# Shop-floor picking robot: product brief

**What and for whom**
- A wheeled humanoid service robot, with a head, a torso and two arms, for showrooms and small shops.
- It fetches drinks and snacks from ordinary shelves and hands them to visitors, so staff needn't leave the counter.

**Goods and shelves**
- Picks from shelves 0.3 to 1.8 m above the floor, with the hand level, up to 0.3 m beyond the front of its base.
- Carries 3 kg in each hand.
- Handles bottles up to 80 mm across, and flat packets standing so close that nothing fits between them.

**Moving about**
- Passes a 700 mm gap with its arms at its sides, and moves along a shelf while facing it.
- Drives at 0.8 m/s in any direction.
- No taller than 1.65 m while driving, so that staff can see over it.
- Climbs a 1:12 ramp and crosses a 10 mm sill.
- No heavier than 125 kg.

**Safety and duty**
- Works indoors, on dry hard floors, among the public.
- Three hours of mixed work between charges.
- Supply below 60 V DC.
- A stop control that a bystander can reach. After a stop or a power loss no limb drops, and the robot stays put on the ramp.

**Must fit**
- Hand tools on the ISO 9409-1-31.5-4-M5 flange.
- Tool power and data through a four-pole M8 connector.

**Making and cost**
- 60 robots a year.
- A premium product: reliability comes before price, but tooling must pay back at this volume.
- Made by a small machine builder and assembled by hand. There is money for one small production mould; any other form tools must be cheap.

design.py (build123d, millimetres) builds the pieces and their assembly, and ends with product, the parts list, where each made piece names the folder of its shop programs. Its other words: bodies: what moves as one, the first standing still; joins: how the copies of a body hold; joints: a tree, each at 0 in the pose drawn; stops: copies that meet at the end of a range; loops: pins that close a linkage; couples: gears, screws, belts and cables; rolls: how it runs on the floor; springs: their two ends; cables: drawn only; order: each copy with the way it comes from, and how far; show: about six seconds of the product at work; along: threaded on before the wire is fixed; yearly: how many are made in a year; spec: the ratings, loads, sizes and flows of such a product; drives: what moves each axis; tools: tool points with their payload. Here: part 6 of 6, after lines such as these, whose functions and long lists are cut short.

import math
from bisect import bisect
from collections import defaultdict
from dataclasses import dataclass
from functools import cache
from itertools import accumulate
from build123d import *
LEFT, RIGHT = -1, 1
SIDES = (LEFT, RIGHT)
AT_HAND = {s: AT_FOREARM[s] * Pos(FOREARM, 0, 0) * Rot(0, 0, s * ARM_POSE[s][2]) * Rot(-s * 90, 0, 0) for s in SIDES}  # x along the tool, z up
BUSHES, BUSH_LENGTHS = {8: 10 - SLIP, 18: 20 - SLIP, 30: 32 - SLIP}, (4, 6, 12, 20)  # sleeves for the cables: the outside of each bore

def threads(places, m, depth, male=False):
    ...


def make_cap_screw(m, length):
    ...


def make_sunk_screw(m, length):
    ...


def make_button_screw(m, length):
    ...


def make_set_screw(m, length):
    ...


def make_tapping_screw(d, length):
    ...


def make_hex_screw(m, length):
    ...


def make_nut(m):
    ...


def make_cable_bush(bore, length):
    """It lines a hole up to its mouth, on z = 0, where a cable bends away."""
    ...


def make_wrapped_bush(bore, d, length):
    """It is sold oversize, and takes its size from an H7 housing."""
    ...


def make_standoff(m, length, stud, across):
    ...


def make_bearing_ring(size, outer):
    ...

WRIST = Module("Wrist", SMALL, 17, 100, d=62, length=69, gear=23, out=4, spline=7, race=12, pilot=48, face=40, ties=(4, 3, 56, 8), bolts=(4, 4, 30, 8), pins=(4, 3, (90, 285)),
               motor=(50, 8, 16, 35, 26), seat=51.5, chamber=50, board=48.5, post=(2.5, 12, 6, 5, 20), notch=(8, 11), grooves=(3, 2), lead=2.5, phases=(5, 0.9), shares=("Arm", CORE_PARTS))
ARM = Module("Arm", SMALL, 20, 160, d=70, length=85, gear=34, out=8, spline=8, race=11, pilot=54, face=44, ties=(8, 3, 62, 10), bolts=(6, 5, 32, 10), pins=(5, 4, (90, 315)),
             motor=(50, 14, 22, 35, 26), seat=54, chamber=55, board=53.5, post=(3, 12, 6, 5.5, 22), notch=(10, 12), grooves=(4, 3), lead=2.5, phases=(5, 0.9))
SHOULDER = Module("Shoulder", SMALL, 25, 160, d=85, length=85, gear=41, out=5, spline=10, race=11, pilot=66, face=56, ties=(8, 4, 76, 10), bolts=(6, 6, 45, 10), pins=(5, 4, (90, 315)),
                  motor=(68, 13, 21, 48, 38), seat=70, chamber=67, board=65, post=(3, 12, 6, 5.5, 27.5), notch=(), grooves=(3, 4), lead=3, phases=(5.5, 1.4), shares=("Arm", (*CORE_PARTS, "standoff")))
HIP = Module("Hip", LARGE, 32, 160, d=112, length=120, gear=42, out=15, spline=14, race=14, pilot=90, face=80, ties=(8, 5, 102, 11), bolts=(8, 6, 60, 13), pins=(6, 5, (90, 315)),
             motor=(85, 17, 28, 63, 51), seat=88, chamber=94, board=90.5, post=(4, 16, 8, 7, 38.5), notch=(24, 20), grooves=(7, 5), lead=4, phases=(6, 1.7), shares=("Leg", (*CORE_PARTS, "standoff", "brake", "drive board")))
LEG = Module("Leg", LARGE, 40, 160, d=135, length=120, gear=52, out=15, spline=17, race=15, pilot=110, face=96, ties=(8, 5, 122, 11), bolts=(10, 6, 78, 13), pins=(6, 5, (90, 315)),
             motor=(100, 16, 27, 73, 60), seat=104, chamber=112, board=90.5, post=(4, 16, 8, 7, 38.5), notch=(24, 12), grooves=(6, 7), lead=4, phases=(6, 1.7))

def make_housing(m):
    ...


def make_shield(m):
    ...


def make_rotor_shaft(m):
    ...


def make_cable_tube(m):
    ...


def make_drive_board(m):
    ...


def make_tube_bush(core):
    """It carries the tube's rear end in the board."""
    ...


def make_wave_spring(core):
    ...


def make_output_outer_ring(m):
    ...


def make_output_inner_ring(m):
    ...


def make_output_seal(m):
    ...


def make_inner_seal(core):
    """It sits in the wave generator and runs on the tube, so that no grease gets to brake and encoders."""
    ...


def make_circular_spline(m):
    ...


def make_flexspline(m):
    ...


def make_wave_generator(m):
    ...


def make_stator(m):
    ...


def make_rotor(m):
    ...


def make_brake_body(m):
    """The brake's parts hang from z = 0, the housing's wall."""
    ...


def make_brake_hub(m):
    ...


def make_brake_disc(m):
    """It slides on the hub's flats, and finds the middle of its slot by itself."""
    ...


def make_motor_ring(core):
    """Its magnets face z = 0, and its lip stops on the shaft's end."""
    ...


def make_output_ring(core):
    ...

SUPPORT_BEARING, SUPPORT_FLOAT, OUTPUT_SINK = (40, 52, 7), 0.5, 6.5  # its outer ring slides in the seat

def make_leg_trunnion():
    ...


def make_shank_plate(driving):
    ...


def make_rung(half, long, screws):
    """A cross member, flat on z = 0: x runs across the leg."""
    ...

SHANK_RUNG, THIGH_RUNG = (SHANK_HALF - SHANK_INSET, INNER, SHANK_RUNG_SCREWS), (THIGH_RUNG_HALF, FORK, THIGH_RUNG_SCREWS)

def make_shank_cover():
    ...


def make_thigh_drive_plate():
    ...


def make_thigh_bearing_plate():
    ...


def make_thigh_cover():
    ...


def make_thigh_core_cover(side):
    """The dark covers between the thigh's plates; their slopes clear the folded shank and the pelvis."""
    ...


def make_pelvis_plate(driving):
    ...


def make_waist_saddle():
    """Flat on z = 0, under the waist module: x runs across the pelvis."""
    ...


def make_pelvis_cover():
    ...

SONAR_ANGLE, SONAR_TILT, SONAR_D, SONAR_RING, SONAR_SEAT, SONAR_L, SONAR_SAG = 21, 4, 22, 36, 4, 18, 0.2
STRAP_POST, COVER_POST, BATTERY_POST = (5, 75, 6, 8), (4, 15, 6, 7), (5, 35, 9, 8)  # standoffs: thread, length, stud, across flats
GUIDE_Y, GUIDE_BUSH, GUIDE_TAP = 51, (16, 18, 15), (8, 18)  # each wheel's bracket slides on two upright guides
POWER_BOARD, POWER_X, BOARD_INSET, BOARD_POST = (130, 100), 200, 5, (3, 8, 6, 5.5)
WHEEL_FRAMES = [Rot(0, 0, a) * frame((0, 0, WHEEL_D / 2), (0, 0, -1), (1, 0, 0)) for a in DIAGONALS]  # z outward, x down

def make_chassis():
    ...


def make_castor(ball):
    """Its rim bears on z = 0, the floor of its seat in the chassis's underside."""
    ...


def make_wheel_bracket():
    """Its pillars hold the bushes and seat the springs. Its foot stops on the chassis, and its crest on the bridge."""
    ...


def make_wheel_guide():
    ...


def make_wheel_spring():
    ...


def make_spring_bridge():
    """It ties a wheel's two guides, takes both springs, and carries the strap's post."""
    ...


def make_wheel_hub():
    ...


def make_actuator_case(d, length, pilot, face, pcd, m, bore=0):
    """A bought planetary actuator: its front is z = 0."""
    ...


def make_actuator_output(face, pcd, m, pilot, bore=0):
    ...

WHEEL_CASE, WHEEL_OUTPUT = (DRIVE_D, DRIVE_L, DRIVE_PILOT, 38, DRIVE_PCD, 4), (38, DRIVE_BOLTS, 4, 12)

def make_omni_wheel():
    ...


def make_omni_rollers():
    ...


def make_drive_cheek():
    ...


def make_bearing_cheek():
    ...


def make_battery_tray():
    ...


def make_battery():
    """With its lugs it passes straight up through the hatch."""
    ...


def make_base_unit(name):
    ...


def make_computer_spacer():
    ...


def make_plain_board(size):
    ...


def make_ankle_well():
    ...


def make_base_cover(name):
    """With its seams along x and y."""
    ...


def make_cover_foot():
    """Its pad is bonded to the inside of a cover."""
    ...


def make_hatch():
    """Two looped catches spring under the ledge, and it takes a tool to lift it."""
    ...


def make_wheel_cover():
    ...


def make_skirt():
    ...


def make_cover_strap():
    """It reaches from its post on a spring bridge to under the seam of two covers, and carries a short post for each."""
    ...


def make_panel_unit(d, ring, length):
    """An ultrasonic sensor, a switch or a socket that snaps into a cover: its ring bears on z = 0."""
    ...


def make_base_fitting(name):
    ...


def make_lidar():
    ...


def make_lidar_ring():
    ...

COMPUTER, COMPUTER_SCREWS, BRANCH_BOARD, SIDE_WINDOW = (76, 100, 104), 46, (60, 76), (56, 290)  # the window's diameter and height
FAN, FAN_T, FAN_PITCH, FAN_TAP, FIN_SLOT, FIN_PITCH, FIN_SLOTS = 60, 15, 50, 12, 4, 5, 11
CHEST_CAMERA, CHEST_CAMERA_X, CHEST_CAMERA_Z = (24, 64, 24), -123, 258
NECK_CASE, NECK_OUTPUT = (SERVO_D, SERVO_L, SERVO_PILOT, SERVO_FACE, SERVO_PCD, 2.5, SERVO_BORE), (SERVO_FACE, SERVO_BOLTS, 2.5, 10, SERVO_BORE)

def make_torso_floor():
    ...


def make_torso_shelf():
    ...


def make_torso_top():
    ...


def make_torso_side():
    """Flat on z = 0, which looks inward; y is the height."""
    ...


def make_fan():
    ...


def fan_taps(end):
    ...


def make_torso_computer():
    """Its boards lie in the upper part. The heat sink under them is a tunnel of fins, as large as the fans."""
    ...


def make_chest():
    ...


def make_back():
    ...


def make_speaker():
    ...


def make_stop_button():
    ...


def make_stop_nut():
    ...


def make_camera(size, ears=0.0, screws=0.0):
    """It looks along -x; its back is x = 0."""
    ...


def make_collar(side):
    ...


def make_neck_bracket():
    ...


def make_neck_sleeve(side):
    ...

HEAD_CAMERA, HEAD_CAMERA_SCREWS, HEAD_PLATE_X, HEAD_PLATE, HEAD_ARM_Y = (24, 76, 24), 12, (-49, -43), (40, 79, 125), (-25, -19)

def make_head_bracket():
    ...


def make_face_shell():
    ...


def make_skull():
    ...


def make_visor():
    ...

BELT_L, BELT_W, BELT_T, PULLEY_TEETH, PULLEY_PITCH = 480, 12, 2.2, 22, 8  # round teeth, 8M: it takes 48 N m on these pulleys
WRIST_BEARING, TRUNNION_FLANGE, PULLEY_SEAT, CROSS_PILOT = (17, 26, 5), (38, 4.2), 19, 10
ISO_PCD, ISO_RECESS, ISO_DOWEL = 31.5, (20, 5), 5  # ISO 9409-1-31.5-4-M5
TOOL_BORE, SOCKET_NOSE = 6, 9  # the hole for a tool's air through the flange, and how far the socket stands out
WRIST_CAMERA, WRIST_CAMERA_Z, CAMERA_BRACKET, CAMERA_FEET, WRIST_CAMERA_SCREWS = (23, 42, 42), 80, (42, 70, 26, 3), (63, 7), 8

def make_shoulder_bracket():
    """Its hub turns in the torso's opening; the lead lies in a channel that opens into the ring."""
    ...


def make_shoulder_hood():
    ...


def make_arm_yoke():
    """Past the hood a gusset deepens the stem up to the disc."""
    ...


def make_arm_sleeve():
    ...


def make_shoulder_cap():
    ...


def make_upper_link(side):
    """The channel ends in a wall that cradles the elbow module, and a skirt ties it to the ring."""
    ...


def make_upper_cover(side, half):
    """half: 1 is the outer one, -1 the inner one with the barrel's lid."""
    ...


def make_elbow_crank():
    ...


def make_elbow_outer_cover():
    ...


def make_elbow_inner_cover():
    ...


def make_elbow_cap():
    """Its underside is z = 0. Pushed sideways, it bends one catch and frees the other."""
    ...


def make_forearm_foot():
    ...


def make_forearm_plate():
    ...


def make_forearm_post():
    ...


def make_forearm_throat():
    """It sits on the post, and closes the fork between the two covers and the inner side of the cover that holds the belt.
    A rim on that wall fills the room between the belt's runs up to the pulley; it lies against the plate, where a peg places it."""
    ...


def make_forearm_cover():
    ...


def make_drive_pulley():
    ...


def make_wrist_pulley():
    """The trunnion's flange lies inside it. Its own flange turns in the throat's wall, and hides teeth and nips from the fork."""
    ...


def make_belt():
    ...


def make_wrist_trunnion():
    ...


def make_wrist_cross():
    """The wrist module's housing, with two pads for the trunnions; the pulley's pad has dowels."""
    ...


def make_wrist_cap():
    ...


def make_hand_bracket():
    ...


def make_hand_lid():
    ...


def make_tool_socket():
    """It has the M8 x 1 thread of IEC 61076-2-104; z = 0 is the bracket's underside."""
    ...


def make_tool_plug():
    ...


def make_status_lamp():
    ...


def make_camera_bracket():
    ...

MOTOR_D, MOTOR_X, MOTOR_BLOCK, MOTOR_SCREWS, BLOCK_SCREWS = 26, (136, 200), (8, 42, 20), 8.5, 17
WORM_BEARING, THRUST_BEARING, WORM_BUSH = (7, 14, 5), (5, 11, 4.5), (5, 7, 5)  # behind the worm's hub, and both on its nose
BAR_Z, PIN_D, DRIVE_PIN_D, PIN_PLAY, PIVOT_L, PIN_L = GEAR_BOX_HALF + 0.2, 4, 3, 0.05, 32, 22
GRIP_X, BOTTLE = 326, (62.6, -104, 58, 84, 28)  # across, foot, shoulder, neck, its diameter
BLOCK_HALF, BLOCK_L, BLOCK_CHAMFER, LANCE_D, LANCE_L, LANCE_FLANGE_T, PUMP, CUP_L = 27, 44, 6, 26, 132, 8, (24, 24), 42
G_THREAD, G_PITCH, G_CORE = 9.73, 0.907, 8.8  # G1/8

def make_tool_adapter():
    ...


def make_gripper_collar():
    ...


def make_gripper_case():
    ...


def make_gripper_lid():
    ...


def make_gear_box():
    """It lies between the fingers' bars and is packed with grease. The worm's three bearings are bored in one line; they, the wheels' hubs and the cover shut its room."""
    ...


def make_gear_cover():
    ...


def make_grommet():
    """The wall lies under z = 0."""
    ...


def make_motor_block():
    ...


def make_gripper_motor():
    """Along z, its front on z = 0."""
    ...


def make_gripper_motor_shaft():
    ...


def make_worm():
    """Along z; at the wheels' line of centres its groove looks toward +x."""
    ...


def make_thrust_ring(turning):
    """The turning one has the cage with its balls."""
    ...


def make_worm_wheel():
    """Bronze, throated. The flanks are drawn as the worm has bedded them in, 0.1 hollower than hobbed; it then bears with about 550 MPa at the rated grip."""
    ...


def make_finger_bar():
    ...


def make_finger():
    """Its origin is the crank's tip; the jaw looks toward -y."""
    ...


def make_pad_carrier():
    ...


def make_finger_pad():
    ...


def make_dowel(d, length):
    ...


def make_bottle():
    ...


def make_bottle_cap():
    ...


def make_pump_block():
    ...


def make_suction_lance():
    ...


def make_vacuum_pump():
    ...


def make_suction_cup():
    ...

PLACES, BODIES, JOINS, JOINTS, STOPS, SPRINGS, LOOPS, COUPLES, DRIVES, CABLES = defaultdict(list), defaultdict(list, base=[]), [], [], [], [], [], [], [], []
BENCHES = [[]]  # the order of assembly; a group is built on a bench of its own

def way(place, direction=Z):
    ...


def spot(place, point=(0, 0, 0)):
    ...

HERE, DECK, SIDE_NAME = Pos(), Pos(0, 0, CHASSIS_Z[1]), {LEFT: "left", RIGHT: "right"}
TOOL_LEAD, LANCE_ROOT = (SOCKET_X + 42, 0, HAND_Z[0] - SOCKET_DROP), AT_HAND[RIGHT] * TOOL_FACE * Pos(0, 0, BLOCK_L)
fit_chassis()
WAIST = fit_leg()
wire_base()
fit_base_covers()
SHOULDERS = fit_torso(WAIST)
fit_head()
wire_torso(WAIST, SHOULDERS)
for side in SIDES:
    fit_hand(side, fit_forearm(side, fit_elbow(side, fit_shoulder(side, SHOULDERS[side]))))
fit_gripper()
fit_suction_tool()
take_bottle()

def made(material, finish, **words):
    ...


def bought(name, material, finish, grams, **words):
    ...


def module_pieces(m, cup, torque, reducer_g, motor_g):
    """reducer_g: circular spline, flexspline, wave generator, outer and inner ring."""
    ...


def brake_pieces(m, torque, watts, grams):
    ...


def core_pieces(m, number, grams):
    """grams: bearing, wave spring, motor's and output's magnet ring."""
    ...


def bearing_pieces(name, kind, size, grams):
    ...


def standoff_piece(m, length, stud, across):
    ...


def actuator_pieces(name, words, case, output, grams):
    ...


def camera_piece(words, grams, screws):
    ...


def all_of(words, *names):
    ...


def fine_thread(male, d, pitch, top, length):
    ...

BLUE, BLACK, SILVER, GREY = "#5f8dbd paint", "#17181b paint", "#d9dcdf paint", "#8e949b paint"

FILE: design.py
OMNI = "heavy-duty double omni wheel 152 mm with 16 polyurethane rollers on needle bearings, 100 kg"
STOP, GEAR_MOTOR = "emergency stop button, 16 mm, two opening contacts, 60 V 3 A", "planetary gear motor 26 mm with driver, encoder and a flat on its shaft, 48 V, 0.6 N m, 180 rpm"
CASTOR, THRUST = "ball transfer unit, 19 mm steel ball, sunk cup 30 mm with rim, 100 kg", "thrust ball bearing F5-11M, 5 x 11 x 4.5"
AL, AL_HARD, STEEL = "aluminium 6061-T6", "aluminium 7075-T6", "mild steel S235"
# Cap screws are of class 12.9, and all screws in metal are set with thread locker.
STANDARDS = {"Screw": "ISO4762", "Sunk screw": "ISO10642", "Button screw": "ISO7380", "Set screw": "ISO4026", "Tapping screw": "TAPPING", "Hex screw": "ISO4017", "Nut": "ISO4032", "Dowel": "ISO2338"}
PIECES = {
    **module_pieces(WRIST, "short cup", 0.25, (75, 20, 42, 190, 107), 110), **brake_pieces(WRIST, 0.3, 4, (70, 4, 5)),
    **module_pieces(ARM, "long cup", 0.42, (100, 40, 62, 330, 110), 160), **brake_pieces(ARM, 0.5, 5, (90, 6, 5)), **core_pieces(ARM, 6704, (6, 0.2, 10, 3.5)),
    **module_pieces(SHOULDER, "high-torque long cup", 0.86, (170, 62, 122, 555, 190), 280), **brake_pieces(SHOULDER, 0.8, 6, (145, 14, 5)),
    **module_pieces(HIP, "high-torque long cup", 1.85, (440, 95, 260, 930, 475), 520),
    **module_pieces(LEG, "long cup", 2.6, (700, 155, 470, 1430, 745), 720), **brake_pieces(LEG, 3, 10, (410, 28, 10)), **core_pieces(LEG, 6807, (30, 1.1, 19, 7.5)),
    **all_of(made(AL_HARD, "black anodised aluminium"), "Shank drive plate", "Shank bearing plate", "Thigh drive plate", "Thigh bearing plate", "Pelvis drive plate", "Pelvis bearing plate", "Drive cheek", "Bearing cheek"),
    **all_of(made(AL_HARD, "aluminium"), "Shoulder bracket", "Arm yoke", "Left upper link", "Right upper link", "Elbow crank", "Forearm plate"),
    **all_of(made(AL, "aluminium"), "Wheel bracket", "Wheel hub", "Shank rung", "Thigh rung", "Waist saddle", "Torso floor", "Torso shelf", "Torso top", "Torso side", "Neck bracket", "Head bracket",
             "Forearm foot", "Forearm post", "Drive pulley", "Wrist pulley", "Wrist cross", "Hand bracket",
             "Tool adapter", "Gripper collar", "Gripper case", "Gripper lid", "Gear box", "Motor block", "Finger", "Pump block", "Suction lance"),
    **all_of(made("aluminium 5052-H32", "aluminium"), "Hand lid", "Camera bracket", "Gear cover"),
    **all_of(made("steel C45", "blackened steel"), "Leg trunnion", "Wrist trunnion"),
    "Worm": made("case-hardening steel 16MnCr5", "bright steel"), "Worm wheel": made("phosphor bronze", "bronze"),
    "Wheel guide": made("hardened shaft steel", "bright steel"), "Wheel spring": made("spring steel", "blackened steel"),
    **all_of(made(STEEL, "zinc steel"), "Chassis", "Cover strap", "Spring bridge", "Computer spacer"),
    **all_of(made("PA12", BLUE), "Hatch", "Chest", "Back", "Neck front", "Neck rear", "Skull", "Arm sleeve", "Shoulder cap", "Elbow cap", "Forearm cover", "Forearm throat"),
    **all_of(made("PA12", BLACK), "Ankle well", "Thigh front cover", "Thigh rear cover", "Pelvis cover", "Shoulder hood"),
    **all_of(made("PA12", SILVER), "Collar", "Rear collar", "Face shell", "Left upper outer cover", "Left upper inner cover", "Right upper outer cover", "Right upper inner cover", "Elbow outer cover", "Elbow inner cover", "Wrist cap"),
    **all_of(made("FR4", "green"), "Power board", "Branch board"),
    **all_of(made("PA12", GREY), "Skirt", "Wheel cover"),
    **all_of(made("ABS", BLUE), "Front cover", "Side cover", "Rear cover", "Thigh cover"),
    "Cover foot": made("PA12", "white plastic"), "Lidar ring": made("PA12", "#e3c22a paint"), "Shank cover": made("ABS", BLACK), "Visor": made("acrylic", "#101216 plastic"), "Battery tray": made("steel DC01", "zinc steel"),
    **all_of(made("stainless steel 304", "#cfd2d6 stainless steel"), "Finger bar", "Pad carrier"), "Finger pad": made("rubber NBR", "black rubber"),
    **actuator_pieces("Wheel drive", "planetary actuator 76 mm with driver, encoder and a separately fed spring-applied brake of 5 N m at the output, 48 V, 10 N m, 125 rpm", WHEEL_CASE, WHEEL_OUTPUT, 1000),
    **actuator_pieces("Neck servo", "hollow planetary servo actuator 42 mm with driver and encoder, 48 V, 2 N m", NECK_CASE, NECK_OUTPUT, 170),
    "Omni wheel": bought(OMNI, "aluminium", "aluminium", 620), "Omni rollers": bought(OMNI, "polyurethane rubber on steel cores", "black rubber", 420),
    **{name: bought("wrapped composite bush {} x {} x {}".format(*size), "mild steel strip with sintered bronze and PTFE lining", "tin-plated steel", grams) for name, size, grams in (("Guide bush", GUIDE_BUSH, 6), ("Worm bush", WORM_BUSH, 0.7))},
    "Castor": bought(CASTOR, "mild steel S235", "zinc steel", 80), "Castor ball": bought(CASTOR, "bearing steel", "bright steel", 28),
    **bearing_pieces("Support bearing", "thin section ball bearing 6808-2RS", SUPPORT_BEARING, 33), **bearing_pieces("Wrist bearing", "ball bearing 6803-2RS", WRIST_BEARING, 8),
    **bearing_pieces("Worm bearing", "ball bearing 687-2RS", WORM_BEARING, 3),
    "Thrust bearing shaft washer": bought(THRUST, "bearing steel", "bright steel", 1.2), "Thrust bearing housing washer": bought(THRUST, "bearing steel", "bright steel", 0.7),
    "Belt": bought(f"high-torque timing belt {BELT_L}-8M-12", "polyurethane rubber with carbon cord", "black rubber", 18),
    "Battery": bought("lithium battery pack 48 V 15 Ah, with fixing lugs, socket, protection board and thermistor", "cells in an ABS case", "black plastic", 4400),
    "Battery post": standoff_piece(*BATTERY_POST), "Strap post": standoff_piece(*STRAP_POST), "Cover post": standoff_piece(*COVER_POST),
    "Base computer": bought("fanless motion computer, 12 V 25 W, with CAN, Ethernet and inertial sensor", "aluminium, electronics", "black aluminium", 700),
    "Safety relay": bought("two-channel safety relay, 12 V, with instant contacts and force-guided contacts that open 0.5 s later, 60 V 5 A DC", "PA6, electronics", "#e3c22a plastic", 140),
    "Contactor": bought("sealed DC contactor, 80 V 50 A, 12 V coil, with mirror contact", "PA6, copper", "black plastic", 130),
    "Converter": bought("DC-DC converter 48 V to 12 V, 150 W", "aluminium, electronics", "aluminium", 330),
    "Brake resistor": bought("aluminium-housed brake resistor 10 ohm 100 W", "aluminium", "aluminium", 140),
    "Torso computer": bought("vision computer, 12 V 60 W, with tunnel heat sink", "aluminium, electronics", "black aluminium", 780,
                             threads=threads([Pos(0, s * COMPUTER_SCREWS) for s in SIDES], 4, 8) + threads(fan_taps(-1) + fan_taps(1), 4, FAN_TAP)),
    "Board standoff": standoff_piece(*BOARD_POST),
    "Sonar": bought("ultrasonic distance sensor, 22 mm, snap-in, 12 V", "ABS", "white plastic", 14),
    "Main switch": bought("latching push switch, 19 mm, snap-in, 60 V 10 A", "PA6", "black plastic", 14),
    "Release button": bought("momentary push button, 19 mm, snap-in, 60 V 3 A", "PA6", "black plastic", 14),
    "Charge socket": bought("touch-proof charging socket, 24 mm, snap-in, 60 V 10 A, with pilot contact", "PA6", "black plastic", 22),
    "Lidar": bought("360 degree dome lidar, 12 V 7 W", "aluminium, PC", "black plastic", 260),
    "Fan": bought("fan 60 x 15, 12 V 1.5 W, 28 m3/h", "PBT", "black plastic", 35),
    "Speaker": bought("speaker 36 mm, 4 ohm 3 W", "steel, paper", "black steel", 14),
    "Stop button": bought(STOP, "PA6", "#c8201c plastic", 24, threads=fine_thread(True, 16, 1, 0, 12)), "Stop button nut": bought(STOP, "PA6", "black plastic", 0.7, threads=fine_thread(False, 16, 1, 0, 4)),
    "Chest camera": bought("depth camera, 5 V 2.5 W", "aluminium, glass", "black plastic", 60),
    "Head camera": camera_piece("stereo camera with microphones, 5 V 3 W", 70, HEAD_CAMERA_SCREWS), "Wrist camera": camera_piece("short range depth camera 42 x 42 x 23, 5 V 2 W", 60, WRIST_CAMERA_SCREWS),
    "Tool socket": bought("M8 panel socket, press-in, 4 poles, 60 V 4 A", "brass", "nickel", 6, threads=fine_thread(False, 8, 1, -1, SOCKET_NOSE - 1)),
    "Tool plug": bought("M8 angled plug with coupling screw, 4 poles, 60 V 4 A", "brass, TPU", "grey plastic", 10, threads=fine_thread(True, 8, 1, -2, SOCKET_NOSE - 2)),
    "Grommet": bought("rubber grommet for an 8 mm hole, 8 x 4.5, 3 mm panel", "rubber", "black rubber", 0.4, flexible=True),
    "Status lamp": bought("LED indicator 8 mm, green, 48 V, push-in", "PC", "#35e08a plastic", 1),
    "Gripper motor": bought(GEAR_MOTOR, "steel, copper", "bright steel", 150, threads=threads([Pos(0, s * MOTOR_SCREWS) for s in SIDES], 2.5, 6)), "Gripper motor shaft": bought(GEAR_MOTOR, "alloy steel", "bright steel", 2.5),
    "Vacuum pump": bought("miniature two-stage diaphragm vacuum pump with vacuum sensor, check and release valves and CAN driver, 48 V 3 W, -80 kPa", "PPS, steel", "black plastic", 30),
    "Suction cup": bought("bellows suction cup 40 mm on a G1/8 nipple", "rubber NBR", "#1d2250 rubber", 22, threads=fine_thread(True, G_THREAD, G_PITCH, 0, 8)),
    "Bottle": bought("half-litre drink bottle, full", "PET, tea", "#7a1418 plastic", 520, prop=True), "Bottle cap": bought("half-litre drink bottle, full", "HDPE", "#e0b020 plastic", 9, prop=True),
    "Flange dowel": {"bought": "ISO2338 5x12"}, "Pivot pin": {"bought": f"ISO2338 {PIN_D}x{PIVOT_L}"}, "Finger pin": {"bought": f"ISO2338 {PIN_D}x{PIN_L}"}, "Drive pin": {"bought": f"ISO2338 {DRIVE_PIN_D}x{PIN_L}"},
}
PIECES["Suction lance"]["threads"] = fine_thread(False, G_THREAD, G_PITCH, LANCE_L, 10)
for name in PLACES:
    kind, _, size = name.rpartition(" ")
    if kind in STANDARDS:
        PIECES[name] = {"bought": f"{STANDARDS[kind]} {size}"}
    elif kind == "Cable bush":
        bore, length = map(int, size.split("x"))
        PIECES[name] = bought(f"plastic sleeve bush {bore} x {round(BUSHES[bore])} x {length}", "PA6", "black plastic", round(0.0009 * (BUSHES[bore] ** 2 - bore ** 2) * length, 2))
PIECES["Button screw M4x8"]["finish"] = "bright steel"

if __name__ == "__main__":
    assembly = Compound(children=[
        *[place * make_chassis() for place in PLACES["Chassis"]],  # Chassis
        *[place * make_castor(False) for place in PLACES["Castor"]],  # Castor
        *[place * make_castor(True) for place in PLACES["Castor ball"]],  # Castor ball
        *[place * make_computer_spacer() for place in PLACES["Computer spacer"]],  # Computer spacer
        *[place * make_base_unit("Base computer") for place in PLACES["Base computer"]],  # Base computer
        *[place * make_base_unit("Converter") for place in PLACES["Converter"]],  # Converter
        *[place * make_base_unit("Brake resistor") for place in PLACES["Brake resistor"]],  # Brake resistor
        *[place * make_base_unit("Safety relay") for place in PLACES["Safety relay"]],  # Safety relay
        *[place * make_base_unit("Contactor") for place in PLACES["Contactor"]],  # Contactor
        *[place * make_standoff(*BOARD_POST) for place in PLACES["Board standoff"]],  # Board standoff
        *[place * make_plain_board(POWER_BOARD) for place in PLACES["Power board"]],  # Power board
        *[place * make_ankle_well() for place in PLACES["Ankle well"]],  # Ankle well
        *[place * make_battery_tray() for place in PLACES["Battery tray"]],  # Battery tray
        *[place * make_standoff(*BATTERY_POST) for place in PLACES["Battery post"]],  # Battery post
        *[place * make_battery() for place in PLACES["Battery"]],  # Battery
        *[place * make_wheel_bracket() for place in PLACES["Wheel bracket"]],  # Wheel bracket
        *[place * make_wheel_guide() for place in PLACES["Wheel guide"]],  # Wheel guide
        *[place * make_wrapped_bush(*GUIDE_BUSH) for place in PLACES["Guide bush"]],  # Guide bush
        *[place * make_wheel_spring() for place in PLACES["Wheel spring"]],  # Wheel spring
        *[place * make_spring_bridge() for place in PLACES["Spring bridge"]],  # Spring bridge
        *[place * make_actuator_case(*WHEEL_CASE) for place in PLACES["Wheel drive case"]],  # Wheel drive case
        *[place * make_actuator_output(*WHEEL_OUTPUT) for place in PLACES["Wheel drive output"]],  # Wheel drive output
        *[place * make_wheel_hub() for place in PLACES["Wheel hub"]],  # Wheel hub
        *[place * make_omni_wheel() for place in PLACES["Omni wheel"]],  # Omni wheel
        *[place * make_omni_rollers() for place in PLACES["Omni rollers"]],  # Omni rollers
        *[place * make_standoff(*STRAP_POST) for place in PLACES["Strap post"]],  # Strap post
        *[place * make_cover_strap() for place in PLACES["Cover strap"]],  # Cover strap
        *[place * make_standoff(*COVER_POST) for place in PLACES["Cover post"]],  # Cover post
        *[place * make_shank_plate(False) for place in PLACES["Shank bearing plate"]],  # Shank bearing plate
        *[place * make_housing(LEG) for place in PLACES["Leg housing"]],  # Leg housing
        *[place * make_wave_spring(LEG.core) for place in PLACES["Leg wave spring"]],  # Leg wave spring
        *[place * make_stator(LEG) for place in PLACES["Leg stator"]],  # Leg stator
        *[place * make_rotor_shaft(LEG) for place in PLACES["Leg rotor shaft"]],  # Leg rotor shaft
        *[place * make_rotor(LEG) for place in PLACES["Leg rotor"]],  # Leg rotor
        *[place * make_bearing_ring(LEG.core.bearing, True) for place in PLACES["Leg rotor bearing outer ring"]],  # Leg rotor bearing outer ring
        *[place * make_bearing_ring(LEG.core.bearing, False) for place in PLACES["Leg rotor bearing inner ring"]],  # Leg rotor bearing inner ring
        *[place * make_shield(LEG) for place in PLACES["Leg shield"]],  # Leg shield
        *[place * make_wave_generator(LEG) for place in PLACES["Leg wave generator"]],  # Leg wave generator
        *[place * make_inner_seal(LEG.core) for place in PLACES["Leg inner seal"]],  # Leg inner seal
        *[place * make_circular_spline(LEG) for place in PLACES["Leg circular spline"]],  # Leg circular spline
        *[place * make_output_outer_ring(LEG) for place in PLACES["Leg output bearing outer ring"]],  # Leg output bearing outer ring
        *[place * make_output_seal(LEG) for place in PLACES["Leg output seal"]],  # Leg output seal
        *[place * make_output_inner_ring(LEG) for place in PLACES["Leg output bearing inner ring"]],  # Leg output bearing inner ring
        *[place * make_flexspline(LEG) for place in PLACES["Leg flexspline"]],  # Leg flexspline
        *[place * make_cable_tube(LEG) for place in PLACES["Leg cable tube"]],  # Leg cable tube
        *[place * make_brake_hub(LEG) for place in PLACES["Leg brake hub"]],  # Leg brake hub
        *[place * make_brake_body(LEG) for place in PLACES["Leg brake"]],  # Leg brake
        *[place * make_brake_disc(LEG) for place in PLACES["Leg brake disc"]],  # Leg brake disc
        *[place * make_standoff(*LEG.post[:4]) for place in PLACES["Leg standoff"]],  # Leg standoff
        *[place * make_motor_ring(LEG.core) for place in PLACES["Leg motor encoder ring"]],  # Leg motor encoder ring
        *[place * make_output_ring(LEG.core) for place in PLACES["Leg output encoder ring"]],  # Leg output encoder ring
        *[place * make_drive_board(LEG) for place in PLACES["Leg drive board"]],  # Leg drive board
        *[place * make_tube_bush(LEG.core) for place in PLACES["Leg tube bush"]],  # Leg tube bush
        *[place * make_rung(*SHANK_RUNG) for place in PLACES["Shank rung"]],  # Shank rung
        *[place * make_shank_plate(True) for place in PLACES["Shank drive plate"]],  # Shank drive plate
        *[place * make_leg_trunnion() for place in PLACES["Leg trunnion"]],  # Leg trunnion
        *[place * make_bearing_ring(SUPPORT_BEARING, True) for place in PLACES["Support bearing outer ring"]],  # Support bearing outer ring
        *[place * make_bearing_ring(SUPPORT_BEARING, False) for place in PLACES["Support bearing inner ring"]],  # Support bearing inner ring
        *[place * make_shank_cover() for place in PLACES["Shank cover"]],  # Shank cover
        *[place * make_drive_cheek() for place in PLACES["Drive cheek"]],  # Drive cheek
        *[place * make_bearing_cheek() for place in PLACES["Bearing cheek"]],  # Bearing cheek
        *[place * make_thigh_drive_plate() for place in PLACES["Thigh drive plate"]],  # Thigh drive plate
        *[place * make_rung(*THIGH_RUNG) for place in PLACES["Thigh rung"]],  # Thigh rung
        *[place * make_pelvis_plate(False) for place in PLACES["Pelvis bearing plate"]],  # Pelvis bearing plate
        *[place * make_housing(HIP) for place in PLACES["Hip housing"]],  # Hip housing
        *[place * make_stator(HIP) for place in PLACES["Hip stator"]],  # Hip stator
        *[place * make_rotor_shaft(HIP) for place in PLACES["Hip rotor shaft"]],  # Hip rotor shaft
        *[place * make_rotor(HIP) for place in PLACES["Hip rotor"]],  # Hip rotor
        *[place * make_shield(HIP) for place in PLACES["Hip shield"]],  # Hip shield
        *[place * make_wave_generator(HIP) for place in PLACES["Hip wave generator"]],  # Hip wave generator
        *[place * make_circular_spline(HIP) for place in PLACES["Hip circular spline"]],  # Hip circular spline
        *[place * make_output_outer_ring(HIP) for place in PLACES["Hip output bearing outer ring"]],  # Hip output bearing outer ring
        *[place * make_output_seal(HIP) for place in PLACES["Hip output seal"]],  # Hip output seal
        *[place * make_output_inner_ring(HIP) for place in PLACES["Hip output bearing inner ring"]],  # Hip output bearing inner ring
        *[place * make_flexspline(HIP) for place in PLACES["Hip flexspline"]],  # Hip flexspline
        *[place * make_cable_tube(HIP) for place in PLACES["Hip cable tube"]],  # Hip cable tube
        *[place * make_waist_saddle() for place in PLACES["Waist saddle"]],  # Waist saddle
        *[place * make_pelvis_plate(True) for place in PLACES["Pelvis drive plate"]],  # Pelvis drive plate
        *[place * make_pelvis_cover() for place in PLACES["Pelvis cover"]],  # Pelvis cover
        *[place * make_thigh_core_cover(1) for place in PLACES["Thigh front cover"]],  # Thigh front cover
        *[place * make_thigh_core_cover(-1) for place in PLACES["Thigh rear cover"]],  # Thigh rear cover
        *[place * make_thigh_bearing_plate() for place in PLACES["Thigh bearing plate"]],  # Thigh bearing plate
        *[place * make_thigh_cover() for place in PLACES["Thigh cover"]],  # Thigh cover
        *[place * make_wheel_cover() for place in PLACES["Wheel cover"]],  # Wheel cover
        *[place * make_skirt() for place in PLACES["Skirt"]],  # Skirt
        *[place * make_base_cover("Side cover") for place in PLACES["Side cover"]],  # Side cover
        *[place * make_cover_foot() for place in PLACES["Cover foot"]],  # Cover foot
        *[place * make_panel_unit(SONAR_D, SONAR_RING, SONAR_L) for place in PLACES["Sonar"]],  # Sonar
        *[place * make_hatch() for place in PLACES["Hatch"]],  # Hatch
        *[place * make_base_cover("Front cover") for place in PLACES["Front cover"]],  # Front cover
        *[place * make_lidar() for place in PLACES["Lidar"]],  # Lidar
        *[place * make_lidar_ring() for place in PLACES["Lidar ring"]],  # Lidar ring
        *[place * make_base_cover("Rear cover") for place in PLACES["Rear cover"]],  # Rear cover
        *[place * make_base_fitting("Main switch") for place in PLACES["Main switch"]],  # Main switch
        *[place * make_base_fitting("Release button") for place in PLACES["Release button"]],  # Release button
        *[place * make_base_fitting("Charge socket") for place in PLACES["Charge socket"]],  # Charge socket
        *[place * make_torso_floor() for place in PLACES["Torso floor"]],  # Torso floor
        *[place * make_housing(SHOULDER) for place in PLACES["Shoulder housing"]],  # Shoulder housing
        *[place * make_wave_spring(ARM.core) for place in PLACES["Arm wave spring"]],  # Arm wave spring
        *[place * make_stator(SHOULDER) for place in PLACES["Shoulder stator"]],  # Shoulder stator
        *[place * make_rotor_shaft(SHOULDER) for place in PLACES["Shoulder rotor shaft"]],  # Shoulder rotor shaft
        *[place * make_rotor(SHOULDER) for place in PLACES["Shoulder rotor"]],  # Shoulder rotor
        *[place * make_bearing_ring(ARM.core.bearing, True) for place in PLACES["Arm rotor bearing outer ring"]],  # Arm rotor bearing outer ring
        *[place * make_bearing_ring(ARM.core.bearing, False) for place in PLACES["Arm rotor bearing inner ring"]],  # Arm rotor bearing inner ring
        *[place * make_shield(SHOULDER) for place in PLACES["Shoulder shield"]],  # Shoulder shield
        *[place * make_wave_generator(SHOULDER) for place in PLACES["Shoulder wave generator"]],  # Shoulder wave generator
        *[place * make_inner_seal(ARM.core) for place in PLACES["Arm inner seal"]],  # Arm inner seal
        *[place * make_circular_spline(SHOULDER) for place in PLACES["Shoulder circular spline"]],  # Shoulder circular spline
        *[place * make_output_outer_ring(SHOULDER) for place in PLACES["Shoulder output bearing outer ring"]],  # Shoulder output bearing outer ring
        *[place * make_output_seal(SHOULDER) for place in PLACES["Shoulder output seal"]],  # Shoulder output seal
        *[place * make_output_inner_ring(SHOULDER) for place in PLACES["Shoulder output bearing inner ring"]],  # Shoulder output bearing inner ring
        *[place * make_flexspline(SHOULDER) for place in PLACES["Shoulder flexspline"]],  # Shoulder flexspline
        *[place * make_cable_tube(SHOULDER) for place in PLACES["Shoulder cable tube"]],  # Shoulder cable tube
        *[place * make_brake_hub(SHOULDER) for place in PLACES["Shoulder brake hub"]],  # Shoulder brake hub
        *[place * make_brake_body(SHOULDER) for place in PLACES["Shoulder brake"]],  # Shoulder brake
        *[place * make_brake_disc(SHOULDER) for place in PLACES["Shoulder brake disc"]],  # Shoulder brake disc
        *[place * make_standoff(*ARM.post[:4]) for place in PLACES["Arm standoff"]],  # Arm standoff
        *[place * make_motor_ring(ARM.core) for place in PLACES["Arm motor encoder ring"]],  # Arm motor encoder ring
        *[place * make_output_ring(ARM.core) for place in PLACES["Arm output encoder ring"]],  # Arm output encoder ring
        *[place * make_drive_board(SHOULDER) for place in PLACES["Shoulder drive board"]],  # Shoulder drive board
        *[place * make_tube_bush(ARM.core) for place in PLACES["Arm tube bush"]],  # Arm tube bush
        *[place * make_torso_side() for place in PLACES["Torso side"]],  # Torso side
        *[place * make_fan() for place in PLACES["Fan"]],  # Fan
        *[place * make_torso_shelf() for place in PLACES["Torso shelf"]],  # Torso shelf
        *[place * make_torso_computer() for place in PLACES["Torso computer"]],  # Torso computer
        *[place * make_plain_board(BRANCH_BOARD) for place in PLACES["Branch board"]],  # Branch board
        *[place * make_torso_top() for place in PLACES["Torso top"]],  # Torso top
        *[place * make_actuator_case(*NECK_CASE) for place in PLACES["Neck servo case"]],  # Neck servo case
        *[place * make_actuator_output(*NECK_OUTPUT) for place in PLACES["Neck servo output"]],  # Neck servo output
        *[place * make_collar(-1) for place in PLACES["Collar"]],  # Collar
        *[place * make_collar(1) for place in PLACES["Rear collar"]],  # Rear collar
        *[place * make_chest() for place in PLACES["Chest"]],  # Chest
        *[place * make_speaker() for place in PLACES["Speaker"]],  # Speaker
        *[place * make_camera(CHEST_CAMERA, ears=CHEST_CAMERA[1] / 2 + 6) for place in PLACES["Chest camera"]],  # Chest camera
        *[place * make_back() for place in PLACES["Back"]],  # Back
        *[place * make_stop_button() for place in PLACES["Stop button"]],  # Stop button
        *[place * make_stop_nut() for place in PLACES["Stop button nut"]],  # Stop button nut
        *[place * make_neck_bracket() for place in PLACES["Neck bracket"]],  # Neck bracket
        *[place * make_head_bracket() for place in PLACES["Head bracket"]],  # Head bracket
        *[place * make_camera(HEAD_CAMERA, screws=HEAD_CAMERA_SCREWS) for place in PLACES["Head camera"]],  # Head camera
        *[place * make_neck_sleeve(-1) for place in PLACES["Neck front"]],  # Neck front
        *[place * make_neck_sleeve(1) for place in PLACES["Neck rear"]],  # Neck rear
        *[place * make_skull() for place in PLACES["Skull"]],  # Skull
        *[place * make_face_shell() for place in PLACES["Face shell"]],  # Face shell
        *[place * make_visor() for place in PLACES["Visor"]],  # Visor
        *[place * make_shoulder_bracket() for place in PLACES["Shoulder bracket"]],  # Shoulder bracket
        *[place * make_shoulder_hood() for place in PLACES["Shoulder hood"]],  # Shoulder hood
        *[place * make_housing(ARM) for place in PLACES["Arm housing"]],  # Arm housing
        *[place * make_stator(ARM) for place in PLACES["Arm stator"]],  # Arm stator
        *[place * make_rotor_shaft(ARM) for place in PLACES["Arm rotor shaft"]],  # Arm rotor shaft
        *[place * make_rotor(ARM) for place in PLACES["Arm rotor"]],  # Arm rotor
        *[place * make_shield(ARM) for place in PLACES["Arm shield"]],  # Arm shield
        *[place * make_wave_generator(ARM) for place in PLACES["Arm wave generator"]],  # Arm wave generator
        *[place * make_circular_spline(ARM) for place in PLACES["Arm circular spline"]],  # Arm circular spline
        *[place * make_output_outer_ring(ARM) for place in PLACES["Arm output bearing outer ring"]],  # Arm output bearing outer ring
        *[place * make_output_seal(ARM) for place in PLACES["Arm output seal"]],  # Arm output seal
        *[place * make_output_inner_ring(ARM) for place in PLACES["Arm output bearing inner ring"]],  # Arm output bearing inner ring
        *[place * make_flexspline(ARM) for place in PLACES["Arm flexspline"]],  # Arm flexspline
        *[place * make_cable_tube(ARM) for place in PLACES["Arm cable tube"]],  # Arm cable tube
        *[place * make_brake_hub(ARM) for place in PLACES["Arm brake hub"]],  # Arm brake hub
        *[place * make_brake_body(ARM) for place in PLACES["Arm brake"]],  # Arm brake
        *[place * make_brake_disc(ARM) for place in PLACES["Arm brake disc"]],  # Arm brake disc
        *[place * make_drive_board(ARM) for place in PLACES["Arm drive board"]],  # Arm drive board
        *[place * make_arm_yoke() for place in PLACES["Arm yoke"]],  # Arm yoke
        *[place * make_arm_sleeve() for place in PLACES["Arm sleeve"]],  # Arm sleeve
        *[place * make_shoulder_cap() for place in PLACES["Shoulder cap"]],  # Shoulder cap
        *[place * make_upper_link(LEFT) for place in PLACES["Left upper link"]],  # Left upper link
        *[place * make_upper_cover(LEFT, -1) for place in PLACES["Left upper inner cover"]],  # Left upper inner cover
        *[place * make_upper_cover(LEFT, 1) for place in PLACES["Left upper outer cover"]],  # Left upper outer cover
        *[place * make_housing(WRIST) for place in PLACES["Wrist housing"]],  # Wrist housing
        *[place * make_stator(WRIST) for place in PLACES["Wrist stator"]],  # Wrist stator
        *[place * make_rotor_shaft(WRIST) for place in PLACES["Wrist rotor shaft"]],  # Wrist rotor shaft
        *[place * make_rotor(WRIST) for place in PLACES["Wrist rotor"]],  # Wrist rotor
        *[place * make_shield(WRIST) for place in PLACES["Wrist shield"]],  # Wrist shield
        *[place * make_wave_generator(WRIST) for place in PLACES["Wrist wave generator"]],  # Wrist wave generator
        *[place * make_circular_spline(WRIST) for place in PLACES["Wrist circular spline"]],  # Wrist circular spline
        *[place * make_output_outer_ring(WRIST) for place in PLACES["Wrist output bearing outer ring"]],  # Wrist output bearing outer ring
        *[place * make_output_seal(WRIST) for place in PLACES["Wrist output seal"]],  # Wrist output seal
        *[place * make_output_inner_ring(WRIST) for place in PLACES["Wrist output bearing inner ring"]],  # Wrist output bearing inner ring
        *[place * make_flexspline(WRIST) for place in PLACES["Wrist flexspline"]],  # Wrist flexspline
        *[place * make_cable_tube(WRIST) for place in PLACES["Wrist cable tube"]],  # Wrist cable tube
        *[place * make_brake_hub(WRIST) for place in PLACES["Wrist brake hub"]],  # Wrist brake hub
        *[place * make_brake_body(WRIST) for place in PLACES["Wrist brake"]],  # Wrist brake
        *[place * make_brake_disc(WRIST) for place in PLACES["Wrist brake disc"]],  # Wrist brake disc
        *[place * make_standoff(*WRIST.post[:4]) for place in PLACES["Wrist standoff"]],  # Wrist standoff
        *[place * make_drive_board(WRIST) for place in PLACES["Wrist drive board"]],  # Wrist drive board
        *[place * make_elbow_crank() for place in PLACES["Elbow crank"]],  # Elbow crank
        *[place * make_elbow_inner_cover() for place in PLACES["Elbow inner cover"]],  # Elbow inner cover
        *[place * make_elbow_outer_cover() for place in PLACES["Elbow outer cover"]],  # Elbow outer cover
        *[place * make_elbow_cap() for place in PLACES["Elbow cap"]],  # Elbow cap
        *[place * make_forearm_foot() for place in PLACES["Forearm foot"]],  # Forearm foot
        *[place * make_drive_pulley() for place in PLACES["Drive pulley"]],  # Drive pulley
        *[place * make_forearm_plate() for place in PLACES["Forearm plate"]],  # Forearm plate
        *[place * make_forearm_post() for place in PLACES["Forearm post"]],  # Forearm post
        *[place * make_forearm_throat() for place in PLACES["Forearm throat"]],  # Forearm throat
        *[place * make_nut(6) for place in PLACES["Nut M6"]],  # Nut M6
        *[place * make_wrist_cross() for place in PLACES["Wrist cross"]],  # Wrist cross
        *[place * make_wrist_cap() for place in PLACES["Wrist cap"]],  # Wrist cap
        *[place * make_wrist_trunnion() for place in PLACES["Wrist trunnion"]],  # Wrist trunnion
        *[place * make_bearing_ring(WRIST_BEARING, True) for place in PLACES["Wrist bearing outer ring"]],  # Wrist bearing outer ring
        *[place * make_bearing_ring(WRIST_BEARING, False) for place in PLACES["Wrist bearing inner ring"]],  # Wrist bearing inner ring
        *[place * make_belt() for place in PLACES["Belt"]],  # Belt
        *[place * make_wrist_pulley() for place in PLACES["Wrist pulley"]],  # Wrist pulley
        *[place * make_forearm_cover() for place in PLACES["Forearm cover"]],  # Forearm cover
        *[place * make_hand_bracket() for place in PLACES["Hand bracket"]],  # Hand bracket
        *[place * make_hand_lid() for place in PLACES["Hand lid"]],  # Hand lid
        *[place * make_tool_socket() for place in PLACES["Tool socket"]],  # Tool socket
        *[place * make_dowel(ISO_DOWEL, 12) for place in PLACES["Flange dowel"]],  # Flange dowel
        *[place * make_status_lamp() for place in PLACES["Status lamp"]],  # Status lamp
        *[place * make_camera_bracket() for place in PLACES["Camera bracket"]],  # Camera bracket
        *[place * make_camera(WRIST_CAMERA, screws=WRIST_CAMERA_SCREWS) for place in PLACES["Wrist camera"]],  # Wrist camera
        *[place * make_tool_adapter() for place in PLACES["Tool adapter"]],  # Tool adapter
        *[place * make_upper_link(RIGHT) for place in PLACES["Right upper link"]],  # Right upper link
        *[place * make_upper_cover(RIGHT, -1) for place in PLACES["Right upper inner cover"]],  # Right upper inner cover
        *[place * make_upper_cover(RIGHT, 1) for place in PLACES["Right upper outer cover"]],  # Right upper outer cover
        *[place * make_pump_block() for place in PLACES["Pump block"]],  # Pump block
        *[place * make_gripper_case() for place in PLACES["Gripper case"]],  # Gripper case
        *[place * make_grommet() for place in PLACES["Grommet"]],  # Grommet
        *[place * make_motor_block() for place in PLACES["Motor block"]],  # Motor block
        *[place * make_gear_box() for place in PLACES["Gear box"]],  # Gear box

        *[place * make_gear_cover() for place in PLACES["Gear cover"]],  # Gear cover
        *[place * make_gripper_motor() for place in PLACES["Gripper motor"]],  # Gripper motor
        *[place * make_gripper_motor_shaft() for place in PLACES["Gripper motor shaft"]],  # Gripper motor shaft
        *[place * make_worm() for place in PLACES["Worm"]],  # Worm
        *[place * make_bearing_ring(WORM_BEARING, True) for place in PLACES["Worm bearing outer ring"]],  # Worm bearing outer ring
        *[place * make_bearing_ring(WORM_BEARING, False) for place in PLACES["Worm bearing inner ring"]],  # Worm bearing inner ring
        *[place * make_wrapped_bush(*WORM_BUSH) for place in PLACES["Worm bush"]],  # Worm bush
        *[place * make_thrust_ring(True) for place in PLACES["Thrust bearing shaft washer"]],  # Thrust bearing shaft washer
        *[place * make_thrust_ring(False) for place in PLACES["Thrust bearing housing washer"]],  # Thrust bearing housing washer
        *[place * make_finger() for place in PLACES["Finger"]],  # Finger
        *[place * make_pad_carrier() for place in PLACES["Pad carrier"]],  # Pad carrier
        *[place * make_finger_pad() for place in PLACES["Finger pad"]],  # Finger pad
        *[place * make_finger_bar() for place in PLACES["Finger bar"]],  # Finger bar
        *[place * make_worm_wheel() for place in PLACES["Worm wheel"]],  # Worm wheel
        *[place * make_dowel(PIN_D, PIVOT_L) for place in PLACES["Pivot pin"]],  # Pivot pin
        *[place * make_dowel(PIN_D, PIN_L) for place in PLACES["Finger pin"]],  # Finger pin
        *[place * make_dowel(DRIVE_PIN_D, PIN_L) for place in PLACES["Drive pin"]],  # Drive pin
        *[place * make_gripper_lid() for place in PLACES["Gripper lid"]],  # Gripper lid
        *[place * make_gripper_collar() for place in PLACES["Gripper collar"]],  # Gripper collar
        *[place * make_tool_plug() for place in PLACES["Tool plug"]],  # Tool plug
        *[place * make_suction_lance() for place in PLACES["Suction lance"]],  # Suction lance
        *[place * make_vacuum_pump() for place in PLACES["Vacuum pump"]],  # Vacuum pump
        *[place * make_suction_cup() for place in PLACES["Suction cup"]],  # Suction cup
        *[place * make_bottle() for place in PLACES["Bottle"]],  # Bottle
        *[place * make_bottle_cap() for place in PLACES["Bottle cap"]],  # Bottle cap
        *[place * make_button_screw(3, 6) for place in PLACES["Button screw M3x6"]],  # Button screw M3x6
        *[place * make_button_screw(3, 8) for place in PLACES["Button screw M3x8"]],  # Button screw M3x8
        *[place * make_button_screw(4, 8) for place in PLACES["Button screw M4x8"]],  # Button screw M4x8
        *[place * make_button_screw(4, 10) for place in PLACES["Button screw M4x10"]],  # Button screw M4x10
        *[place * make_button_screw(4, 12) for place in PLACES["Button screw M4x12"]],  # Button screw M4x12
        *[place * make_button_screw(8, 20) for place in PLACES["Button screw M8x20"]],  # Button screw M8x20
        *[place * make_button_screw(8, 25) for place in PLACES["Button screw M8x25"]],  # Button screw M8x25
        *[place * make_set_screw(3, 3) for place in PLACES["Set screw M3x3"]],  # Set screw M3x3
        *[place * make_cable_bush(8, 6) for place in PLACES["Cable bush 8x6"]],  # Cable bush 8x6
        *[place * make_cable_bush(8, 12) for place in PLACES["Cable bush 8x12"]],  # Cable bush 8x12
        *[place * make_cable_bush(18, 4) for place in PLACES["Cable bush 18x4"]],  # Cable bush 18x4
        *[place * make_cable_bush(18, 6) for place in PLACES["Cable bush 18x6"]],  # Cable bush 18x6
        *[place * make_cable_bush(18, 20) for place in PLACES["Cable bush 18x20"]],  # Cable bush 18x20
        *[place * make_cable_bush(30, 6) for place in PLACES["Cable bush 30x6"]],  # Cable bush 30x6
        *[place * make_cable_bush(30, 12) for place in PLACES["Cable bush 30x12"]],  # Cable bush 30x12
        *[place * make_dowel(3, 8) for place in PLACES["Dowel 3x8"]],  # Dowel 3x8
        *[place * make_dowel(4, 10) for place in PLACES["Dowel 4x10"]],  # Dowel 4x10
        *[place * make_dowel(4, 16) for place in PLACES["Dowel 4x16"]],  # Dowel 4x16
        *[place * make_dowel(5, 12) for place in PLACES["Dowel 5x12"]],  # Dowel 5x12
        *[place * make_dowel(6, 16) for place in PLACES["Dowel 6x16"]],  # Dowel 6x16
        *[place * make_hex_screw(6, 45) for place in PLACES["Hex screw M6x45"]],  # Hex screw M6x45
        *[place * make_cap_screw(2.5, 6) for place in PLACES["Screw M2.5x6"]],  # Screw M2.5x6
        *[place * make_cap_screw(2.5, 8) for place in PLACES["Screw M2.5x8"]],  # Screw M2.5x8
        *[place * make_cap_screw(2.5, 10) for place in PLACES["Screw M2.5x10"]],  # Screw M2.5x10
        *[place * make_cap_screw(2.5, 14) for place in PLACES["Screw M2.5x14"]],  # Screw M2.5x14
        *[place * make_cap_screw(2.5, 20) for place in PLACES["Screw M2.5x20"]],  # Screw M2.5x20
        *[place * make_cap_screw(3, 6) for place in PLACES["Screw M3x6"]],  # Screw M3x6
        *[place * make_cap_screw(3, 8) for place in PLACES["Screw M3x8"]],  # Screw M3x8
        *[place * make_cap_screw(3, 10) for place in PLACES["Screw M3x10"]],  # Screw M3x10
        *[place * make_cap_screw(3, 12) for place in PLACES["Screw M3x12"]],  # Screw M3x12
        *[place * make_cap_screw(3, 14) for place in PLACES["Screw M3x14"]],  # Screw M3x14
        *[place * make_cap_screw(3, 16) for place in PLACES["Screw M3x16"]],  # Screw M3x16
        *[place * make_cap_screw(3, 25) for place in PLACES["Screw M3x25"]],  # Screw M3x25
        *[place * make_cap_screw(3, 30) for place in PLACES["Screw M3x30"]],  # Screw M3x30
        *[place * make_cap_screw(3, 40) for place in PLACES["Screw M3x40"]],  # Screw M3x40
        *[place * make_cap_screw(3, 45) for place in PLACES["Screw M3x45"]],  # Screw M3x45
        *[place * make_cap_screw(4, 8) for place in PLACES["Screw M4x8"]],  # Screw M4x8
        *[place * make_cap_screw(4, 10) for place in PLACES["Screw M4x10"]],  # Screw M4x10
        *[place * make_cap_screw(4, 12) for place in PLACES["Screw M4x12"]],  # Screw M4x12
        *[place * make_cap_screw(4, 16) for place in PLACES["Screw M4x16"]],  # Screw M4x16
        *[place * make_cap_screw(4, 20) for place in PLACES["Screw M4x20"]],  # Screw M4x20
        *[place * make_cap_screw(4, 25) for place in PLACES["Screw M4x25"]],  # Screw M4x25
        *[place * make_cap_screw(4, 50) for place in PLACES["Screw M4x50"]],  # Screw M4x50
        *[place * make_cap_screw(5, 10) for place in PLACES["Screw M5x10"]],  # Screw M5x10
        *[place * make_cap_screw(5, 12) for place in PLACES["Screw M5x12"]],  # Screw M5x12
        *[place * make_cap_screw(5, 16) for place in PLACES["Screw M5x16"]],  # Screw M5x16
        *[place * make_cap_screw(5, 20) for place in PLACES["Screw M5x20"]],  # Screw M5x20
        *[place * make_cap_screw(5, 50) for place in PLACES["Screw M5x50"]],  # Screw M5x50
        *[place * make_cap_screw(5, 55) for place in PLACES["Screw M5x55"]],  # Screw M5x55
        *[place * make_cap_screw(5, 65) for place in PLACES["Screw M5x65"]],  # Screw M5x65
        *[place * make_cap_screw(6, 16) for place in PLACES["Screw M6x16"]],  # Screw M6x16
        *[place * make_cap_screw(6, 25) for place in PLACES["Screw M6x25"]],  # Screw M6x25
        *[place * make_sunk_screw(4, 8) for place in PLACES["Sunk screw M4x8"]],  # Sunk screw M4x8
        *[place * make_sunk_screw(4, 12) for place in PLACES["Sunk screw M4x12"]],  # Sunk screw M4x12
        *[place * make_sunk_screw(10, 30) for place in PLACES["Sunk screw M10x30"]],  # Sunk screw M10x30
        *[place * make_tapping_screw(2.9, 9.5) for place in PLACES["Tapping screw 2.9x9.5"]],  # Tapping screw 2.9x9.5
        *[place * make_tapping_screw(2.9, 13) for place in PLACES["Tapping screw 2.9x13"]],  # Tapping screw 2.9x13
        *[place * make_tapping_screw(4.2, 22) for place in PLACES["Tapping screw 4.2x22"]],  # Tapping screw 4.2x22
    ])

product = {
    "name": "Wheeled humanoid service robot",
    "yearly": 60,
    "pieces": {name: words if "bought" in words else {"folder": name.lower().replace(" ", "_"), **words} for name, words in PIECES.items()},
    "bodies": BODIES,
    "joins": JOINS,
    "joints": JOINTS,
    "stops": STOPS,
    "springs": SPRINGS,
    "loops": LOOPS,
    "couples": COUPLES,
    "drives": DRIVES,
    # Each arm carries 3 kg. The cup pulls with 80 N, which holds that only hanging under it; with the lance level it takes packets to 1 kg, their centre 50 mm out at most.
    # The arm weighs a packet by its joint torques as it takes it off the shelf, and sets it back if it is too heavy or the pump's sensor reads less than 0.6 bar of vacuum.
    "tools": [{"on": "Gripper case-1", "at": spot(AT_HAND[LEFT], (GRIP_X, 0, 0)), "payload_kg": 3},
              {"on": "Suction cup-1", "at": spot(LANCE_ROOT, (0, 0, LANCE_L + CUP_L)), "payload_kg": 3}],
    # Supply: two 48 V 15 Ah packs, each behind a 30 A fuse on the power board. The charge socket reaches them through a 10 A fuse and a diode.
    #   switched 48 V, 10 A: main switch -> converter, logic rail and, through a contact of the safety relay, the precharge resistor. With all of them at full load on 40 V packs it carries 8 A.
    #   logic rail, 48 V, 5 A: the controllers of all drives (18 W), which stay on after a stop, and both brake rails (132 W).
    #   leg brake rail: logic rail -> two delayed contacts of the safety relay in series -> the brakes of ankle, knee, hip and waist. Nothing else feeds it.
    #   arm brake rail: leg brake rail -> diode -> the brakes of arms and wheels. While the release button is held, the logic rail feeds it too,
    #     and the base computer has those drives open their brakes; shorted windings then let the arms sink slowly.
    #   drive rail, 48 V, 28 A: two DC contactors in series -> chopper with its resistor, both wheel plugs (8 A) and the trunk (30 A).
    #   12 V, 12 A: converter -> safety relay, base computer and, through a 7 A fuse and the trunk, the torso computer.
    # The two stop buttons are in series on the branch board, and either opens both channels of the safety relay. Its instant contacts have the base computer ramp all drives down. 0.5 s later, whatever the software does, it cuts both brake rails
    #   and drops the contactors, whose mirror contacts it watches. A drive that hears nothing from the base computer for 20 ms stops by itself, and at each start every board tests its brake's switch.
    # The wheels' brakes hold 186 N straight and 132 N on a diagonal, against 95 N on a 1:12 ramp with both payloads. If they close on the move, they slow the robot by 1.6 m/s2.
    # The base computer works out the centre of gravity from angles and torques, checks it and the springs' tilt by its inertial sensor, and keeps it 60 mm inside the wheels by leaning the leg back.
    #   Above 0.5 m/s it keeps it 140 mm inside, so that the brakes don't tip the robot; the castors are the last catch.
    # The trunk (drive rail in 2.5 mm2 on XT60 plugs; CAN, logic rail and leg brake rail on signal plugs) goes from board to board through ankle, knee, hip and waist;
    #   12 V, the arm brake rail, both stop loops and Ethernet run beside it.
    # The branch board fuses both arms (15 A), the neck (2 A), their logic rail (1 A) and their brakes (2.5 A). Each arm's lead goes from board to board on plugs of 6.5 A a pole.
    #   The drive rail and its return each have three poles and cores behind the 15 A fuse, two behind the arm boards' 10 A fuses, and one in the wrists, whose boards pass it on through 5 A fuses.
    #   It ends at the lamps and the tool socket, into which gripper and pump plug.
    # Peak torque at full speed takes 20.4 A at knee or waist, 12.8 A at a shoulder, 8.4 A at an elbow and 4.2 A at a wrist. The base computer shares the current out and each drive keeps to its share,
    #   so that joints which move together slow down: 28 A in all, 25 A in the trunk, 14 A an arm, 9 A from its elbow on, 4.5 A for its wrists.
    # Each module's board drives its motor (three half bridges, sized for the peak torque) and brake (a pulsed switch), and reads both magnet rings. Wheel drives, neck servos, gripper motor and pump have their own drivers, on CAN.
    # The base computer reads lidar and sonars; the torso computer feeds fans, speakers and cameras, those of the wrists through a wire beside each arm's lead.
    # Each lead is a bundle of fine-stranded wires in a braid, tied down on both sides of each joint. It is drawn as one round cable, without its ties, its plugs and the wires that pass a board by
    "cables": CABLES,
    "order": BENCHES[0],
    "rolls": {"along": way(WHEEL_FRAMES[2]), "wheels": [["wheel 2", "Omni rollers-2"], ["wheel 4", "Omni rollers-4"]]},
    "show": [
        {"move": {"roll": 250, "ankle": -20, "knee": -37, "hip": -17, "left shoulder pitch": -70, "left elbow": -10, "left wrist pitch": -60, "right shoulder pitch": -70, "right elbow": -10, "right wrist pitch": -55}, "seconds": 1.5},
        {"move": {"waist": -45, "neck yaw": -30, "neck pitch": -10, "right shoulder pitch": -110, "right shoulder roll": 25, "right shoulder twist": 20, "right elbow": -60, "right forearm twist": 60, "right wrist pitch": -45,
                  "right wrist yaw": 15}, "seconds": 1.3},
        {"move": {"waist": 50, "neck yaw": 25, "neck pitch": 15, "left shoulder pitch": -95, "left shoulder roll": 12, "left shoulder twist": 10, "left elbow": -45, "left forearm twist": -15, "left wrist pitch": -50,
                  "left wrist yaw": 10, "right shoulder pitch": -70, "right shoulder roll": 0, "right shoulder twist": 0, "right elbow": -10, "right forearm twist": 0, "right wrist yaw": 0}, "seconds": 1.4},
        {"move": {"grip": 14}, "seconds": 0.4},
        {"move": {"grip": 0, "waist": 0, "neck yaw": 0, "neck pitch": 0, "left shoulder roll": 0, "left shoulder twist": 0, "left forearm twist": 0, "left wrist yaw": 0}, "seconds": 0.8},
        {"move": {"roll": 0, "ankle": 0, "knee": 0, "hip": 0, **{f"{n} {joint}": 0 for n in SIDE_NAME.values() for joint in ("shoulder pitch", "elbow", "wrist pitch")}}, "seconds": 1.2}],
    "spec": {"grams": 100000, "volts": 48,  # the mass is an estimate
             "flows": [{"of": "air", "bar": 0.8, "in": spot(LANCE_ROOT, (0, 0, LANCE_L + CUP_L - 2)), "out": spot(LANCE_ROOT), "bore": 2.5}]},  # the pump draws 0.8 bar below the air outside
}
